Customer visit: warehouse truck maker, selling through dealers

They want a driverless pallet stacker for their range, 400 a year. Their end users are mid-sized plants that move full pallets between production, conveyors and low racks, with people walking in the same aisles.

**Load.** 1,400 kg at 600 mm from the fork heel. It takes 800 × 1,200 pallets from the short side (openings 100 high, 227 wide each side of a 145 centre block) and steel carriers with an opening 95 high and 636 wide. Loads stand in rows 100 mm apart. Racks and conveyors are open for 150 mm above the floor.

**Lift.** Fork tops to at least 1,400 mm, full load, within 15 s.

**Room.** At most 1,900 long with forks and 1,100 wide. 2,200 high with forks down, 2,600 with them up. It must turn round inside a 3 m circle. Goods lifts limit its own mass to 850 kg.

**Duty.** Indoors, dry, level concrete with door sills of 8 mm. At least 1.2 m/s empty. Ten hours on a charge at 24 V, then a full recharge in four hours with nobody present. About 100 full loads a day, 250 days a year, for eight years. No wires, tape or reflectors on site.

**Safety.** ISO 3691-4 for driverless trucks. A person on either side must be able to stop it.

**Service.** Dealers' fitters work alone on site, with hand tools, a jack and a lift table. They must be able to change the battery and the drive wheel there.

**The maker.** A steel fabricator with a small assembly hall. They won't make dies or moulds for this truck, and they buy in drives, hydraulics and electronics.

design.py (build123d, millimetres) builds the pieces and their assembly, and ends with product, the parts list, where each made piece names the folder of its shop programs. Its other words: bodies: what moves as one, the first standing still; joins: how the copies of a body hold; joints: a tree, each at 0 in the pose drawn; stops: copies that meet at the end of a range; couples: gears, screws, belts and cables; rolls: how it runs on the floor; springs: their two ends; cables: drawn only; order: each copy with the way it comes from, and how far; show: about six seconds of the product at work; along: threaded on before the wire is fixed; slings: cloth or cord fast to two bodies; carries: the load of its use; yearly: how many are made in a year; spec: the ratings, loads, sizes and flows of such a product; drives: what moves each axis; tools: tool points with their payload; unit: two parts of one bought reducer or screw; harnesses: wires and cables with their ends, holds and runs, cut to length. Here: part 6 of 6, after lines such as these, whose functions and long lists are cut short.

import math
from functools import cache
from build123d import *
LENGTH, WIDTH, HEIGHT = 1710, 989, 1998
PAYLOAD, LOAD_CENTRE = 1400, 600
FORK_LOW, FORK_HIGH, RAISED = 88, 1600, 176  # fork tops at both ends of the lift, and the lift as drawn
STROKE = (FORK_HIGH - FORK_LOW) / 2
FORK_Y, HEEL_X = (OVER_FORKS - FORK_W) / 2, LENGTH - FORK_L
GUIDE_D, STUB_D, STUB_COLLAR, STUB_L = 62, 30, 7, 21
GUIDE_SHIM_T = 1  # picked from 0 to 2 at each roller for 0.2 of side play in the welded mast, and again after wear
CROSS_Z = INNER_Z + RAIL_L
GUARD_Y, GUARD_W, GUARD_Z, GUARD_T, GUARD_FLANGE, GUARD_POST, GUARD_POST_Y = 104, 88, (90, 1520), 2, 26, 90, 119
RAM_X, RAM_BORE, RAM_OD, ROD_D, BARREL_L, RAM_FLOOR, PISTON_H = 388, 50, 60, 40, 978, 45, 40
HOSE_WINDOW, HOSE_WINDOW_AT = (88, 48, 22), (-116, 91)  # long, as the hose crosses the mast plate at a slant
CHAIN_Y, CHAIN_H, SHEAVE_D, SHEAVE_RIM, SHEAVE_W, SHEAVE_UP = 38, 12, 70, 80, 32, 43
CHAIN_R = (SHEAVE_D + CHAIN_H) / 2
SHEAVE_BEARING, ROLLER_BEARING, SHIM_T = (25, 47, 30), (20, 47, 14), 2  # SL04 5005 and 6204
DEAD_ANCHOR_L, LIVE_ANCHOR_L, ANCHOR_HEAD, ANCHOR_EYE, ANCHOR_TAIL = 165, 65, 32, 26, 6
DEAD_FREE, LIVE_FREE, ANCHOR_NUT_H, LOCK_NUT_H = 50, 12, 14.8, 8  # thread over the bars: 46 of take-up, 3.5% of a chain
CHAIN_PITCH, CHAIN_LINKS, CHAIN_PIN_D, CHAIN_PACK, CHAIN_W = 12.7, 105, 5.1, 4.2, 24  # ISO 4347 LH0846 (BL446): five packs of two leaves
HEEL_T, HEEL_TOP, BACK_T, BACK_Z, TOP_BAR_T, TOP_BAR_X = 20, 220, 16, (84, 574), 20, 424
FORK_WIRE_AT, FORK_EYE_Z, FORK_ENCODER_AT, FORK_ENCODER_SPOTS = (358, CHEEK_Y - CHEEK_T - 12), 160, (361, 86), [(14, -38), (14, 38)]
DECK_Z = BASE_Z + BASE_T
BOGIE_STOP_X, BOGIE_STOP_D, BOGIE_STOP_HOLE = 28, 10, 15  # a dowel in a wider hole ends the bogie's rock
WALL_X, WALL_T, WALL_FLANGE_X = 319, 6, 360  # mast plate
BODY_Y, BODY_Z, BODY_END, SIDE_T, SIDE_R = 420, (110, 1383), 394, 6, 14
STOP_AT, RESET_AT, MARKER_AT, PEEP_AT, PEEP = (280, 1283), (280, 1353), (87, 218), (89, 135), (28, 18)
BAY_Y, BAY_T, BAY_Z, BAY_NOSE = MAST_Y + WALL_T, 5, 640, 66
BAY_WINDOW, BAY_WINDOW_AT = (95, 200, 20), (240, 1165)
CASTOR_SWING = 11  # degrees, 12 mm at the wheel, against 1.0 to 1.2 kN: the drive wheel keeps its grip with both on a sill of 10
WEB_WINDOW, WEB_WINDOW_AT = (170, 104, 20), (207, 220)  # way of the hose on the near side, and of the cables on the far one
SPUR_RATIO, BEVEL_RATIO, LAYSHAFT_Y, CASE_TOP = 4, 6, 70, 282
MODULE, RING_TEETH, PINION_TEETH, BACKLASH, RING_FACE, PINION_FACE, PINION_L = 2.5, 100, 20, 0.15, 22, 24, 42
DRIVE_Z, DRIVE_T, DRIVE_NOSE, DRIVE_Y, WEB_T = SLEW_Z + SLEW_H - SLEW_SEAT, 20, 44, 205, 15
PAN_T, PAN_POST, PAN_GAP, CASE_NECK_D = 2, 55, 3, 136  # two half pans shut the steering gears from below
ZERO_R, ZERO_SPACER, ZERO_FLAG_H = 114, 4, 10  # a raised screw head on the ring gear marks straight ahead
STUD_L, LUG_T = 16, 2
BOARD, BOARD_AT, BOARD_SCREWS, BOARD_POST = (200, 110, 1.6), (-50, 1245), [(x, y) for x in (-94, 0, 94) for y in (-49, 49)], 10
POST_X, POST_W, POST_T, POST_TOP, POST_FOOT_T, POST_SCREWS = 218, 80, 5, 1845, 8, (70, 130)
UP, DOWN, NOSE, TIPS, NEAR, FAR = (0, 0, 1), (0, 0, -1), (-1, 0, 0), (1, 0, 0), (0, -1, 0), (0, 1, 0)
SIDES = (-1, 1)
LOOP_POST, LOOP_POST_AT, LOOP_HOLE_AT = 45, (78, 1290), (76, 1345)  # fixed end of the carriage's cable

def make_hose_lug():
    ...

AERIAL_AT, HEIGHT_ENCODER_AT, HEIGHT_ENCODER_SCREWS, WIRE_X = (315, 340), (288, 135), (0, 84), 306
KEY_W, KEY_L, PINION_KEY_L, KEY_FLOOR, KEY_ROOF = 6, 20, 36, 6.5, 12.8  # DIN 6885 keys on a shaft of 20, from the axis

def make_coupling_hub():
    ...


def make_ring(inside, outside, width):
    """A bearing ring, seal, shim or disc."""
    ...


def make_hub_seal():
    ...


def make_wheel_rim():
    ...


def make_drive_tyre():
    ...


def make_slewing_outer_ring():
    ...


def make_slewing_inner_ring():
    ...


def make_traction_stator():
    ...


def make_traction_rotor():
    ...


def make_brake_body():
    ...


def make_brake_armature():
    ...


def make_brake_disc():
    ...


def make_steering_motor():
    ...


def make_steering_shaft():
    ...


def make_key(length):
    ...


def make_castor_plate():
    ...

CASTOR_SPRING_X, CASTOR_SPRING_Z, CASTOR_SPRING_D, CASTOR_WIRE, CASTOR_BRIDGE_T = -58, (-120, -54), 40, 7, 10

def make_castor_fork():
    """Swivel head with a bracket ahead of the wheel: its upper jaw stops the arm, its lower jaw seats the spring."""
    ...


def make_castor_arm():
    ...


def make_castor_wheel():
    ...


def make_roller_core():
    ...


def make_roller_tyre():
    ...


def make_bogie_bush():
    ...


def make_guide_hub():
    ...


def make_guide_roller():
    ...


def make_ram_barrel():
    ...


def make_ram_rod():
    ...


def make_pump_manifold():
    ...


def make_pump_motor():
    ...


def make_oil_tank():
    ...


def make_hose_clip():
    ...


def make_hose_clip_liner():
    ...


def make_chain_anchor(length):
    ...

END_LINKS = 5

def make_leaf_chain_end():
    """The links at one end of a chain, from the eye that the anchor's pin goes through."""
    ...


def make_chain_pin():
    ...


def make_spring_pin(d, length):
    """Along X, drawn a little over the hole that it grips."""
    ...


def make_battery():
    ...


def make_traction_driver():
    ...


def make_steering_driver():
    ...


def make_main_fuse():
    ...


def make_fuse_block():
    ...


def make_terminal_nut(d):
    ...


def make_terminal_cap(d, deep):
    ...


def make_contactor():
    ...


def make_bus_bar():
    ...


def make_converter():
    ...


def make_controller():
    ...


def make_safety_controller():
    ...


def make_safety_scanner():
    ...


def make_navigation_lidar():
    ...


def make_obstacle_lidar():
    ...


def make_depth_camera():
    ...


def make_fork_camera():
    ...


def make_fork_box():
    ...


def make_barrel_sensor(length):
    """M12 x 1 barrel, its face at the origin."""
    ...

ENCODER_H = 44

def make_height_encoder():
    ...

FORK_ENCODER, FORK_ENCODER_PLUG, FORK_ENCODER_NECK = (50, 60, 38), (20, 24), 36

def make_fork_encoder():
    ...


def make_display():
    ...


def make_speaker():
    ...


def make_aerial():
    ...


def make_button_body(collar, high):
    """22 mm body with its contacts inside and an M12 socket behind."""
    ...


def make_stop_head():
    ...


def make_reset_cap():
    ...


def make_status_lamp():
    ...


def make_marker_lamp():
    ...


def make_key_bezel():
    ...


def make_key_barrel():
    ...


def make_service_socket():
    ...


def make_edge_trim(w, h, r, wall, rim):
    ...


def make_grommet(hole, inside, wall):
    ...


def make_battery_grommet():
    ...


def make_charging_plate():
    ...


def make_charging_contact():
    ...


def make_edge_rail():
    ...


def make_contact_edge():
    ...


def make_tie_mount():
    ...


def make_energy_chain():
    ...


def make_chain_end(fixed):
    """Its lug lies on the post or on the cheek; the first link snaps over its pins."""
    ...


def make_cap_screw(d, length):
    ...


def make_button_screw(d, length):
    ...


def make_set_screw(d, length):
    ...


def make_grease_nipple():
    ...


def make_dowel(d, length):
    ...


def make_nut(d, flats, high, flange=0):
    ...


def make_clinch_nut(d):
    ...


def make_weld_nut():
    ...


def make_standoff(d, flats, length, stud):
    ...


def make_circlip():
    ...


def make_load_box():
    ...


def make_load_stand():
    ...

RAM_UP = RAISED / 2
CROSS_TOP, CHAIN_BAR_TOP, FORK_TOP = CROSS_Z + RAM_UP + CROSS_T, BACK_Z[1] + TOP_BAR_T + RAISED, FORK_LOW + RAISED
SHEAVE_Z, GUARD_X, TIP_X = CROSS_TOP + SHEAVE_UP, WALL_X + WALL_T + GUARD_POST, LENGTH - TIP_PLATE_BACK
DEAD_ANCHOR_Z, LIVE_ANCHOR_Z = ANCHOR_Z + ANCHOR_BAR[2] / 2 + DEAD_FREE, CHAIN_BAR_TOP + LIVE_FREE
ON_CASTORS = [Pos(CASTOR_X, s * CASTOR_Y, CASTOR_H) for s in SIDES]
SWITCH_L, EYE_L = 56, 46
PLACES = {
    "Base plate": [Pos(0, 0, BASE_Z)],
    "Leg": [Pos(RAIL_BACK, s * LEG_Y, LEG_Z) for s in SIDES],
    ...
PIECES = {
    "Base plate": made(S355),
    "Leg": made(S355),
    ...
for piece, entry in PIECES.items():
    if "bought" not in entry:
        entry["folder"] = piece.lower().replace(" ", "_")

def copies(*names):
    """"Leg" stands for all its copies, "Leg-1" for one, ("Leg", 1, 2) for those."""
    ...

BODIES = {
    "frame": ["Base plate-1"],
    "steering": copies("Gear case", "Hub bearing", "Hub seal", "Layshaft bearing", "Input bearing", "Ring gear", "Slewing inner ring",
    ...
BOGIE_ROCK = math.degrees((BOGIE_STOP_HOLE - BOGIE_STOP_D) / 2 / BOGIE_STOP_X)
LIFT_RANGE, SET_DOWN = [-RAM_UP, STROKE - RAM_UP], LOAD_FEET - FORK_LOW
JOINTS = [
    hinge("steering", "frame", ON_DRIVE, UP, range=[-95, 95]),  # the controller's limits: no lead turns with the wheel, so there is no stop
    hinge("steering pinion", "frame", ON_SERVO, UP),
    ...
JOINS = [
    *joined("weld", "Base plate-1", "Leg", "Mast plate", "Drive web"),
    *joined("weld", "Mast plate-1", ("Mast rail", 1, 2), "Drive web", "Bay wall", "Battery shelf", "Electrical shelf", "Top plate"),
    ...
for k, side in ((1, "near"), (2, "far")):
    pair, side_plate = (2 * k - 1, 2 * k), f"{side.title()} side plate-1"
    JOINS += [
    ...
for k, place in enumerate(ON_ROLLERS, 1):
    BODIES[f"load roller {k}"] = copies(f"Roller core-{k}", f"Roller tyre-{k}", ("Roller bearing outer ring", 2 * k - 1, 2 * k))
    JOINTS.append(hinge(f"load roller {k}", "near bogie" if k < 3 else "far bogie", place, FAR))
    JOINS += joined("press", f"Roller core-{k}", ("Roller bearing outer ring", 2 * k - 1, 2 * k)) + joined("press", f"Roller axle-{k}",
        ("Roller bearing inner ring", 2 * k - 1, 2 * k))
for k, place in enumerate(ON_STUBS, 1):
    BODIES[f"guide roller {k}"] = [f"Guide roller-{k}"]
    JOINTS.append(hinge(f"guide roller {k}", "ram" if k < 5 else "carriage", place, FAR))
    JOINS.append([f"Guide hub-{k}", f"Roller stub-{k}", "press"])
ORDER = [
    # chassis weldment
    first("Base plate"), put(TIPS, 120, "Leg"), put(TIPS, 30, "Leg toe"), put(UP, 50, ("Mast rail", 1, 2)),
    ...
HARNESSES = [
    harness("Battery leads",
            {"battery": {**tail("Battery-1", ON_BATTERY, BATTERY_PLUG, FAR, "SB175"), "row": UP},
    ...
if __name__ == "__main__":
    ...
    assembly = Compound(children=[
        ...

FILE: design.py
        *[place * make_coupling_hub() for place in PLACES["Coupling hub"]],  # Coupling hub
        *[place * make_ring(40.04, 68, 15) for place in PLACES["Hub bearing"]],  # Hub bearing
        *[place * make_hub_seal() for place in PLACES["Hub seal"]],  # Hub seal
        *[place * make_ring(20.04, 42, 15) for place in PLACES["Layshaft bearing"]],  # Layshaft bearing
        *[place * make_ring(35.04, 47, 7) for place in PLACES["Input bearing"]],  # Input bearing
        *[place * make_wheel_rim() for place in PLACES["Wheel rim"]],  # Wheel rim
        *[place * make_drive_tyre() for place in PLACES["Drive tyre"]],  # Drive tyre
        *[place * make_nut(12, 18, 12, 26) for place in PLACES["Wheel nut"]],  # Wheel nut
        *[place * make_slewing_outer_ring() for place in PLACES["Slewing outer ring"]],  # Slewing outer ring
        *[place * make_slewing_inner_ring() for place in PLACES["Slewing inner ring"]],  # Slewing inner ring
        *[place * make_traction_stator() for place in PLACES["Traction stator"]],  # Traction stator
        *[place * make_traction_rotor() for place in PLACES["Traction rotor"]],  # Traction rotor
        *[place * make_brake_body() for place in PLACES["Brake body"]],  # Brake body
        *[place * make_brake_armature() for place in PLACES["Brake armature"]],  # Brake armature
        *[place * make_brake_disc() for place in PLACES["Brake disc"]],  # Brake disc
        *[place * make_steering_motor() for place in PLACES["Steering motor"]],  # Steering motor
        *[place * make_steering_shaft() for place in PLACES["Steering shaft"]],  # Steering shaft
        *[place * make_key(KEY_L) for place in PLACES["Key"]],  # Key
        *[place * make_key(PINION_KEY_L) for place in PLACES["Pinion key"]],  # Pinion key
        *[place * make_castor_plate() for place in PLACES["Castor plate"]],  # Castor plate
        *[place * make_castor_fork() for place in PLACES["Castor fork"]],  # Castor fork
        *[place * make_castor_arm() for place in PLACES["Castor arm"]],  # Castor arm
        *[place * make_ring(CASTOR_SPRING_D - 2 * CASTOR_WIRE, CASTOR_SPRING_D, CASTOR_SPRING_Z[1] - CASTOR_SPRING_Z[0]) for place in PLACES["Castor spring"]],  # Castor spring
        *[place * make_castor_wheel() for place in PLACES["Castor wheel"]],  # Castor wheel
        *[place * make_roller_core() for place in PLACES["Roller core"]],  # Roller core
        *[place * make_roller_tyre() for place in PLACES["Roller tyre"]],  # Roller tyre
        *[place * make_ring(20, 28.6, 14) for place in PLACES["Roller bearing inner ring"]],  # Roller bearing inner ring
        *[place * make_ring(28.8, 47, 14) for place in PLACES["Roller bearing outer ring"]],  # Roller bearing outer ring
        *[place * make_ring(20.1, 28, SHIM_T) for place in PLACES["Roller shim"]],  # Roller shim
        *[place * make_bogie_bush() for place in PLACES["Bogie bush"]],  # Bogie bush
        *[place * make_ring(SHEAVE_BEARING[0], 34.4, SHEAVE_BEARING[2]) for place in PLACES["Sheave bearing inner ring"]],  # Sheave bearing inner ring
        *[place * make_ring(34.5, *SHEAVE_BEARING[1:]) for place in PLACES["Sheave bearing outer ring"]],  # Sheave bearing outer ring
        *[place * make_ring(25.1, 33, SHIM_T) for place in PLACES["Sheave shim"]],  # Sheave shim
        *[place * make_circlip() for place in PLACES["Circlip"]],  # Circlip
        *[place * make_guide_hub() for place in PLACES["Guide hub"]],  # Guide hub
        *[place * make_guide_roller() for place in PLACES["Guide roller"]],  # Guide roller
        *[place * make_ring(STUB_D + 0.1, 42, GUIDE_SHIM_T) for place in PLACES["Guide shim"]],  # Guide shim
        *[place * make_ram_barrel() for place in PLACES["Ram barrel"]],  # Ram barrel
        *[place * make_ram_rod() for place in PLACES["Ram rod"]],  # Ram rod
        *[place * make_pump_manifold() for place in PLACES["Pump manifold"]],  # Pump manifold
        *[place * make_pump_motor() for place in PLACES["Pump motor"]],  # Pump motor
        *[place * make_oil_tank() for place in PLACES["Oil tank"]],  # Oil tank
        *[place * make_hose_lug() for place in PLACES["Hose lug"]],  # Hose lug
        *[place * make_hose_clip() for place in PLACES["Hose clip"]],  # Hose clip
        *[place * make_hose_clip_liner() for place in PLACES["Hose clip liner"]],  # Hose clip liner
        *[place * make_cap_screw(6, 8) for place in PLACES["Hose clip screw"]],  # Hose clip screw
        *[place * make_chain_anchor(DEAD_ANCHOR_L) for place in PLACES["Mast chain anchor"]],  # Mast chain anchor
        *[place * make_chain_anchor(LIVE_ANCHOR_L) for place in PLACES["Carriage chain anchor"]],  # Carriage chain anchor
        *[place * make_nut(16, 24, ANCHOR_NUT_H) for place in PLACES["Anchor nut"]],  # Anchor nut
        *[place * make_nut(16, 24, LOCK_NUT_H) for place in PLACES["Anchor lock nut"]],  # Anchor lock nut
        *[place * make_spring_pin(4, 24) for place in PLACES["Anchor spring pin"]],  # Anchor spring pin
        *[place * make_leaf_chain_end() for place in PLACES["Leaf chain end"]],  # Leaf chain end
        *[place * make_chain_pin() for place in PLACES["Chain pin"]],  # Chain pin
        *[place * make_spring_pin(1.5, 10) for place in PLACES["Chain spring pin"]],  # Chain spring pin
        *[place * make_battery() for place in PLACES["Battery"]],  # Battery
        *[place * make_traction_driver() for place in PLACES["Traction driver"]],  # Traction driver
        *[place * make_steering_driver() for place in PLACES["Steering driver"]],  # Steering driver
        *[place * make_main_fuse() for place in PLACES["Main fuse"]],  # Main fuse
        *[place * make_contactor() for place in PLACES["Contactor"]],  # Contactor
        *[place * make_bus_bar() for place in PLACES["Bus bar"]],  # Bus bar
        *[place * make_fuse_block() for place in PLACES["Fuse block"]],  # Fuse block
        *[place * make_terminal_nut(8) for place in PLACES["Terminal nut"]],  # Terminal nut
        *[place * make_terminal_nut(8) for place in PLACES["Charging nut"]],  # Charging nut
        *[place * make_terminal_nut(6) for place in PLACES["Phase nut"]],  # Phase nut
        *[place * make_terminal_cap(8, STUD_L + 0.5) for place in PLACES["Terminal cap"]],  # Terminal cap
        *[place * make_terminal_cap(6, 10.5) for place in PLACES["Phase cap"]],  # Phase cap
        *[place * make_converter() for place in PLACES["Converter"]],  # Converter
        *[place * make_controller() for place in PLACES["Controller"]],  # Controller
        *[place * make_safety_controller() for place in PLACES["Safety controller"]],  # Safety controller
        *[place * make_safety_scanner() for place in PLACES["Safety scanner"]],  # Safety scanner
        *[place * make_navigation_lidar() for place in PLACES["Navigation lidar"]],  # Navigation lidar
        *[place * make_obstacle_lidar() for place in PLACES["Obstacle lidar"]],  # Obstacle lidar
        *[place * make_depth_camera() for place in PLACES["Depth camera"]],  # Depth camera
        *[place * make_fork_camera() for place in PLACES["Fork camera"]],  # Fork camera
        *[place * make_fork_box() for place in PLACES["Fork box"]],  # Fork box
        *[place * make_barrel_sensor(SWITCH_L) for place in PLACES["Proximity switch"]],  # Proximity switch
        *[place * make_barrel_sensor(SWITCH_L) for place in PLACES["Travel height switch"]],  # Travel height switch
        *[place * make_barrel_sensor(EYE_L) for place in PLACES["Photo sensor"]],  # Photo sensor
        *[place * make_nut(12, 17, 4) for place in PLACES["Sensor nut"]],  # Sensor nut
        *[place * make_height_encoder() for place in PLACES["Height encoder"]],  # Height encoder
        *[place * make_fork_encoder() for place in PLACES["Fork encoder"]],  # Fork encoder
        *[place * make_standoff(6, 10, 15, 10) for place in PLACES["Wire eye"]],  # Wire eye
        *[place * make_display() for place in PLACES["Display"]],  # Display
        *[place * make_speaker() for place in PLACES["Speaker"]],  # Speaker
        *[place * make_aerial() for place in PLACES["Aerial"]],  # Aerial
        *[place * make_marker_lamp() for place in PLACES["Marker lamp"]],  # Marker lamp
        *[place * make_nut(12, 17, 4) for place in PLACES["Stem nut"]],  # Stem nut
        *[place * make_button_body(60, 8) for place in PLACES["Stop button body"]],  # Stop button body
        *[place * make_stop_head() for place in PLACES["Stop button head"]],  # Stop button head
        *[place * make_button_body(46, 6) for place in PLACES["Reset button body"]],  # Reset button body
        *[place * make_reset_cap() for place in PLACES["Reset button cap"]],  # Reset button cap
        *[place * make_status_lamp() for place in PLACES["Status lamp"]],  # Status lamp
        *[place * make_nut(22, 26, 5) for place in PLACES["Panel nut"]],  # Panel nut
        *[place * make_key_bezel() for place in PLACES["Key bezel"]],  # Key bezel
        *[place * make_key_barrel() for place in PLACES["Key barrel"]],  # Key barrel
        *[place * make_service_socket() for place in PLACES["Service socket"]],  # Service socket
        *[place * make_nut(16, 19, 3) for place in PLACES["Socket nut"]],  # Socket nut
        *[place * make_edge_trim(*BAY_WINDOW, BAY_T, 3) for place in PLACES["Window trim"]],  # Window trim
        *[place * make_edge_trim(*WEB_WINDOW, WEB_T, 3) for place in PLACES["Web trim"]],  # Web trim
        *[place * make_edge_trim(*HOSE_WINDOW, WALL_T, 3) for place in PLACES["Hose trim"]],  # Hose trim
        *[place * make_edge_trim(*PEEP, 5, SIDE_T, 6) for place in PLACES["Peep frame"]],  # Peep frame
        *[place * make_grommet(25, 17, WALL_T) for place in PLACES["Loop grommet"]],  # Loop grommet
        *[place * make_battery_grommet() for place in PLACES["Battery grommet"]],  # Battery grommet
        *[place * make_grommet(20, 13, POST_T) for place in PLACES["Post grommet"]],  # Post grommet
        *[place * make_grommet(20, 15, TOP_BAR_T) for place in PLACES["Camera grommet"]],  # Camera grommet
        *[place * make_tie_mount() for place in PLACES["Tie mount"]],  # Tie mount
        *[place * make_charging_plate() for place in PLACES["Charging plate"]],  # Charging plate
        *[place * make_charging_contact() for place in PLACES["Charging contact"]],  # Charging contact
        *[place * make_edge_rail() for place in PLACES["Edge rail"]],  # Edge rail
        *[place * make_contact_edge() for place in PLACES["Contact edge"]],  # Contact edge
        *[place * make_weld_nut() for place in PLACES["Battery nut"]],  # Battery nut
        *[place * make_clinch_nut(6) for place in PLACES["Hood nut"]],  # Hood nut
        *[place * make_clinch_nut(5) for place in PLACES["Console nut"]],  # Console nut
        *[place * make_clinch_nut(5) for place in PLACES["Head nut"]],  # Head nut
        *[place * make_clinch_nut(4) for place in PLACES["Display nut"]],  # Display nut
        *[place * make_clinch_nut(4) for place in PLACES["Speaker nut"]],  # Speaker nut
        *[place * make_standoff(6, 10, GUARD_POST, 6) for place in PLACES["Guard post"]],  # Guard post
        *[place * make_standoff(6, 10, PAN_POST, 9) for place in PLACES["Pan post"]],  # Pan post
        *[place * make_standoff(6, 10, LOOP_POST, 6) for place in PLACES["Loop post"]],  # Loop post
        *[place * make_energy_chain() for place in PLACES["Energy chain"]],  # Energy chain
        *[place * make_chain_end(fixed=True) for place in PLACES["Fixed cable clamp"]],  # Fixed cable clamp
        *[place * make_chain_end(fixed=False) for place in PLACES["Moving cable clamp"]],  # Moving cable clamp
        *[place * make_button_screw(6, 12) for place in PLACES["Cable clamp screw"]],  # Cable clamp screw
        *[place * make_standoff(3, 5.5, BOARD_POST, 3) for place in PLACES["Board post"]],  # Board post
        *[place * make_cap_screw(8, 30) for place in PLACES["Slewing outer screw"]],  # Slewing outer screw
        *[place * make_cap_screw(8, 55) for place in PLACES["Slewing inner screw"]],  # Slewing inner screw
        *[place * make_ring(6.4, 10, ZERO_SPACER) for place in PLACES["Zero spacer"]],  # Zero spacer
        *[place * make_cap_screw(6, 12) for place in PLACES["Zero flag screw"]],  # Zero flag screw
        *[place * make_cap_screw(8, 35) for place in PLACES["Drive plate screw"]],  # Drive plate screw
        *[place * make_cap_screw(10, 25) for place in PLACES["Motor screw"]],  # Motor screw
        *[place * make_cap_screw(6, 60) for place in PLACES["Brake screw"]],  # Brake screw
        *[place * make_cap_screw(6, 25) for place in PLACES["Servo screw"]],  # Servo screw
        *[place * make_set_screw(6, 8) for place in PLACES["Pinion set screw"]],  # Pinion set screw
        *[place * make_set_screw(6, 8) for place in PLACES["Coupling set screw"]],  # Coupling set screw
        *[place * make_dowel(BOGIE_STOP_D, 24) for place in PLACES["Bogie stop"]],  # Bogie stop
        *[place * make_set_screw(8, 16) for place in PLACES["Pivot set screw"]],  # Pivot set screw
        *[place * make_set_screw(8, 16) for place in PLACES["Rod set screw"]],  # Rod set screw
        *[place * make_cap_screw(8, 20) for place in PLACES["Castor screw"]],  # Castor screw
        *[place * make_cap_screw(8, 20) for place in PLACES["Ram screw"]],  # Ram screw
        *[place * make_cap_screw(12, 25) for place in PLACES["Anchor bar screw"]],  # Anchor bar screw
        *[place * make_button_screw(8, 16) for place in PLACES["Pump screw"]],  # Pump screw
        *[place * make_cap_screw(6, 20) for place in PLACES["Pump motor screw"]],  # Pump motor screw
        *[place * make_cap_screw(6, 16) for place in PLACES["Tank screw"]],  # Tank screw
        *[place * make_button_screw(6, 16) for place in PLACES["Converter screw"]],  # Converter screw
        *[place * make_cap_screw(8, 16) for place in PLACES["Battery screw"]],  # Battery screw
        *[place * make_cap_screw(5, 10) for place in PLACES["Driver screw"]],  # Driver screw
        *[place * make_cap_screw(5, 10) for place in PLACES["Switchgear screw"]],  # Switchgear screw
        *[place * make_cap_screw(3, 8) for place in PLACES["Safety controller screw"]],  # Safety controller screw
        *[place * make_cap_screw(5, 10) for place in PLACES["Controller screw"]],  # Controller screw
        *[place * make_cap_screw(5, 12) for place in PLACES["Scanner screw"]],  # Scanner screw
        *[place * make_cap_screw(5, 12) for place in PLACES["Encoder screw"]],  # Encoder screw
        *[place * make_cap_screw(5, 12) for place in PLACES["Fork encoder screw"]],  # Fork encoder screw
        *[place * make_cap_screw(5, 12) for place in PLACES["Fork box screw"]],  # Fork box screw
        *[place * make_button_screw(5, 10) for place in PLACES["Charging plate screw"]],  # Charging plate screw
        *[place * make_cap_screw(3, 6) for place in PLACES["Board screw"]],  # Board screw
        *[place * make_button_screw(6, 10) for place in PLACES["Control panel screw"]],  # Control panel screw
        *[place * make_button_screw(5, 10) for place in PLACES["Gear guard screw"]],  # Gear guard screw
        *[place * make_grease_nipple() for place in PLACES["Grease nipple"]],  # Grease nipple
        *[place * make_button_screw(6, 10) for place in PLACES["Pan screw"]],  # Pan screw
        *[place * make_button_screw(6, 10) for place in PLACES["Guard screw"]],  # Guard screw
        *[place * make_button_screw(6, 10) for place in PLACES["Hood screw"]],  # Hood screw
        *[place * make_button_screw(6, 16) for place in PLACES["Hood bracket screw"]],  # Hood bracket screw
        *[place * make_cap_screw(8, 16) for place in PLACES["Post screw"]],  # Post screw
        *[place * make_button_screw(5, 8) for place in PLACES["Key switch screw"]],  # Key switch screw
        *[place * make_button_screw(5, 6) for place in PLACES["Spare screw"]],  # Spare screw
        *[place * make_button_screw(5, 8) for place in PLACES["Head screw"]],  # Head screw
        *[place * make_button_screw(5, 8) for place in PLACES["Head tab screw"]],  # Head tab screw
        *[place * make_button_screw(5, 10) for place in PLACES["Camera pivot screw"]],  # Camera pivot screw
        *[place * make_button_screw(5, 8) for place in PLACES["Camera bracket screw"]],  # Camera bracket screw
        *[place * make_button_screw(4, 8) for place in PLACES["Lidar screw"]],  # Lidar screw
        *[place * make_button_screw(4, 8) for place in PLACES["Fork camera screw"]],  # Fork camera screw
        *[place * make_button_screw(4, 12) for place in PLACES["Display screw"]],  # Display screw
        *[place * make_button_screw(4, 12) for place in PLACES["Speaker screw"]],  # Speaker screw
        *[place * make_button_screw(5, 12) for place in PLACES["Console screw"]],  # Console screw
        *[place * make_button_screw(5, 6) for place in PLACES["Nose hood screw"]],  # Nose hood screw
        *[place * make_button_screw(5, 10) for place in PLACES["Controller guard screw"]],  # Controller guard screw
        *[place * make_button_screw(6, 16) for place in PLACES["Cable bar screw"]],  # Cable bar screw
        *[place * make_button_screw(5, 12) for place in PLACES["Edge screw"]],  # Edge screw
        *[place * make_load_box() for place in PLACES["Load box"]],  # Load box
        *[place * make_load_stand() for place in PLACES["Load stand"]],  # Load stand
    ])


def chain(y):
    """Half the width of a leaf chain, from its end links on the mast over the sheave to those on the carriage."""
    ends = ANCHOR_EYE + END_LINKS * CHAIN_PITCH + CHAIN_H / 2
    over = [["ram", [RAM_X - CHAIN_R * math.cos(a), y, SHEAVE_Z + CHAIN_R * math.sin(a)], [math.sin(a), 0, math.cos(a)]]
    for a in map(math.radians, range(0, 181, 45))]
    return {"d": CHAIN_H - 1, "finish": "blackened steel",
            "through": [["frame", [RAM_X - CHAIN_R, y, DEAD_ANCHOR_Z + ends], UP], *over,
                ["carriage", [RAM_X + CHAIN_R, y, LIVE_ANCHOR_Z + ends], DOWN]]}


DRAW_WIRES = [{"d": 1, "finish": "steel", "through": [["frame", [*at, low], UP], [body, [*at, high], UP]]}
              for body, at, low, high in (("ram", (WIRE_X, HEIGHT_ENCODER_AT[1]), BODY_Z[1] + ENCODER_H, CROSS_Z + RAM_UP - 15),
                                          ("carriage", FORK_WIRE_AT, DECK_Z + FORK_ENCODER[2], FORK_EYE_Z + RAISED - 5))]
RAM_AREA = math.pi * RAM_BORE ** 2 / 4

product = {
    "name": "Driverless pallet stacker, 1.4 t",
    "yearly": 400,
    "pieces": PIECES,
    "bodies": BODIES,
    "joins": JOINS,
    "joints": JOINTS,
    "stops": [{"joint": "ram", "at": end, "between": ["Ram rod-1", "Ram barrel-1"]} for end in LIFT_RANGE]
    + [{"joint": f"{side} bogie", "at": s * BOGIE_ROCK, "between": [f"Bogie plate-{2 * k - 1}", f"Bogie stop-{k}"]}
        for k, side in ((1, "near"), (2, "far")) for s in SIDES]
    + [{"joint": f"{side} castor arm", "at": end, "between": [f"Castor arm-{k}", f"Castor fork-{k}"]}
        for k, side in ((1, "near"), (2, "far")) for end in (0, CASTOR_SWING)],
    "springs": [{"copy": f"Castor spring-{k}", **{end: [body, (ON_CASTORS[k - 1] * Pos(CASTOR_SPRING_X, 0, z)).position]
                 for end, body, z in zip(("from", "to"), (f"{side} castor", f"{side} castor arm"), CASTOR_SPRING_Z)}} for k, side in ((1, "near"), (2, "far"))],
    "couples": [
        {"follows": "steering pinion", "drive": "steering", "ratio": -RING_TEETH / PINION_TEETH, "between": ["Steering pinion-1", "Ring gear-1"]},
        {"follows": "layshaft", "drive": "traction", "ratio": BEVEL_RATIO, "between": ["Layshaft-1", "Wheel hub-1"], "unit": True},
        {"follows": "traction rotor", "drive": "layshaft", "ratio": -SPUR_RATIO, "between": ["Input pinion-1", "Layshaft-1"], "unit": True},
        {"follows": "carriage", "drive": "ram", "ratio": 1, "cable": True},  # by the two leaf chains
    ],
    "drives": [
        {"joint": "steering", "by": ["Steering motor-1", "Steering shaft-1"], "rated": 200, "peak": 400, "speed": 70},
        {"joint": "traction", "by": ["Traction stator-1", "Traction rotor-1"], "rated": 105, "peak": 280, "speed": 750, "brake": True,
            "with": "steering"},
        {"joint": "ram", "by": ["Ram barrel-1", "Ram rod-1"], "rated": round(16.5 * RAM_AREA, -2), "peak": round(18 * RAM_AREA, -2), "speed": 58,
            "brake": True},  # its brake is the check valve
    ],
    "tools": [{"on": "Heel bar-1", "at": [HEEL_X + LOAD_CENTRE, 0, FORK_TOP], "payload_kg": PAYLOAD}],

    "rolls": {"along": TIPS, "driven_by": "traction",
              "wheels": [["traction", "Drive tyre-1"], ["near castor wheel", "Castor wheel-1"], ["far castor wheel", "Castor wheel-2"]]
              + [[f"load roller {k}", f"Roller tyre-{k}"] for k in range(1, 5)]},
    "carries": [{"on": copies("Fork", "Fork nose"), "newtons": round(PAYLOAD * 9.81)}],
    "slings": [["Energy chain-1", "frame", "carriage"]],  # a link chain that rolls off in a U, with three links to spare when the forks are down
    "cables": [chain(s * CHAIN_Y + k * CHAIN_H / 2) for s in SIDES for k in SIDES] + DRAW_WIRES,
    "harnesses": HARNESSES,  # the lift hose is laid as one of them
    "order": ORDER,
    "show": [
        {"light": True, "seconds": 0.3},
        {"move": {"traction": 300}, "seconds": 1.2},
        {"move": {"ram": LIFT_RANGE[1]}, "seconds": 1.8},
        {"move": {"ram": LIFT_RANGE[0] + SET_DOWN / 2}, "seconds": 1.5},
        {"move": {"ram": LIFT_RANGE[0], "load": SET_DOWN}, "seconds": 0.2},
        {"move": {"ram": LIFT_RANGE[0] + SET_DOWN / 2, "load": 0}, "seconds": 0.2},
        {"move": {"ram": 0, "traction": 0}, "seconds": 1.2},
        {"move": {"steering": 90}, "seconds": 0.6},
        {"move": {"steering": -45}, "seconds": 0.7},
    ],
    "spec": {"size": [LENGTH, WIDTH, HEIGHT], "grams": 730000, "volts": 24, "run_hours": 10,
             # the chains double the forks' travel, and with it the load on the ram
             "work": [{"drive": "ram", "by": "fluid", "out": "carriage", "travel": STROKE, "newtons": round(2 * PAYLOAD * 9.81),
                 "rated": round(16.5 * RAM_AREA, -2)}]},
}
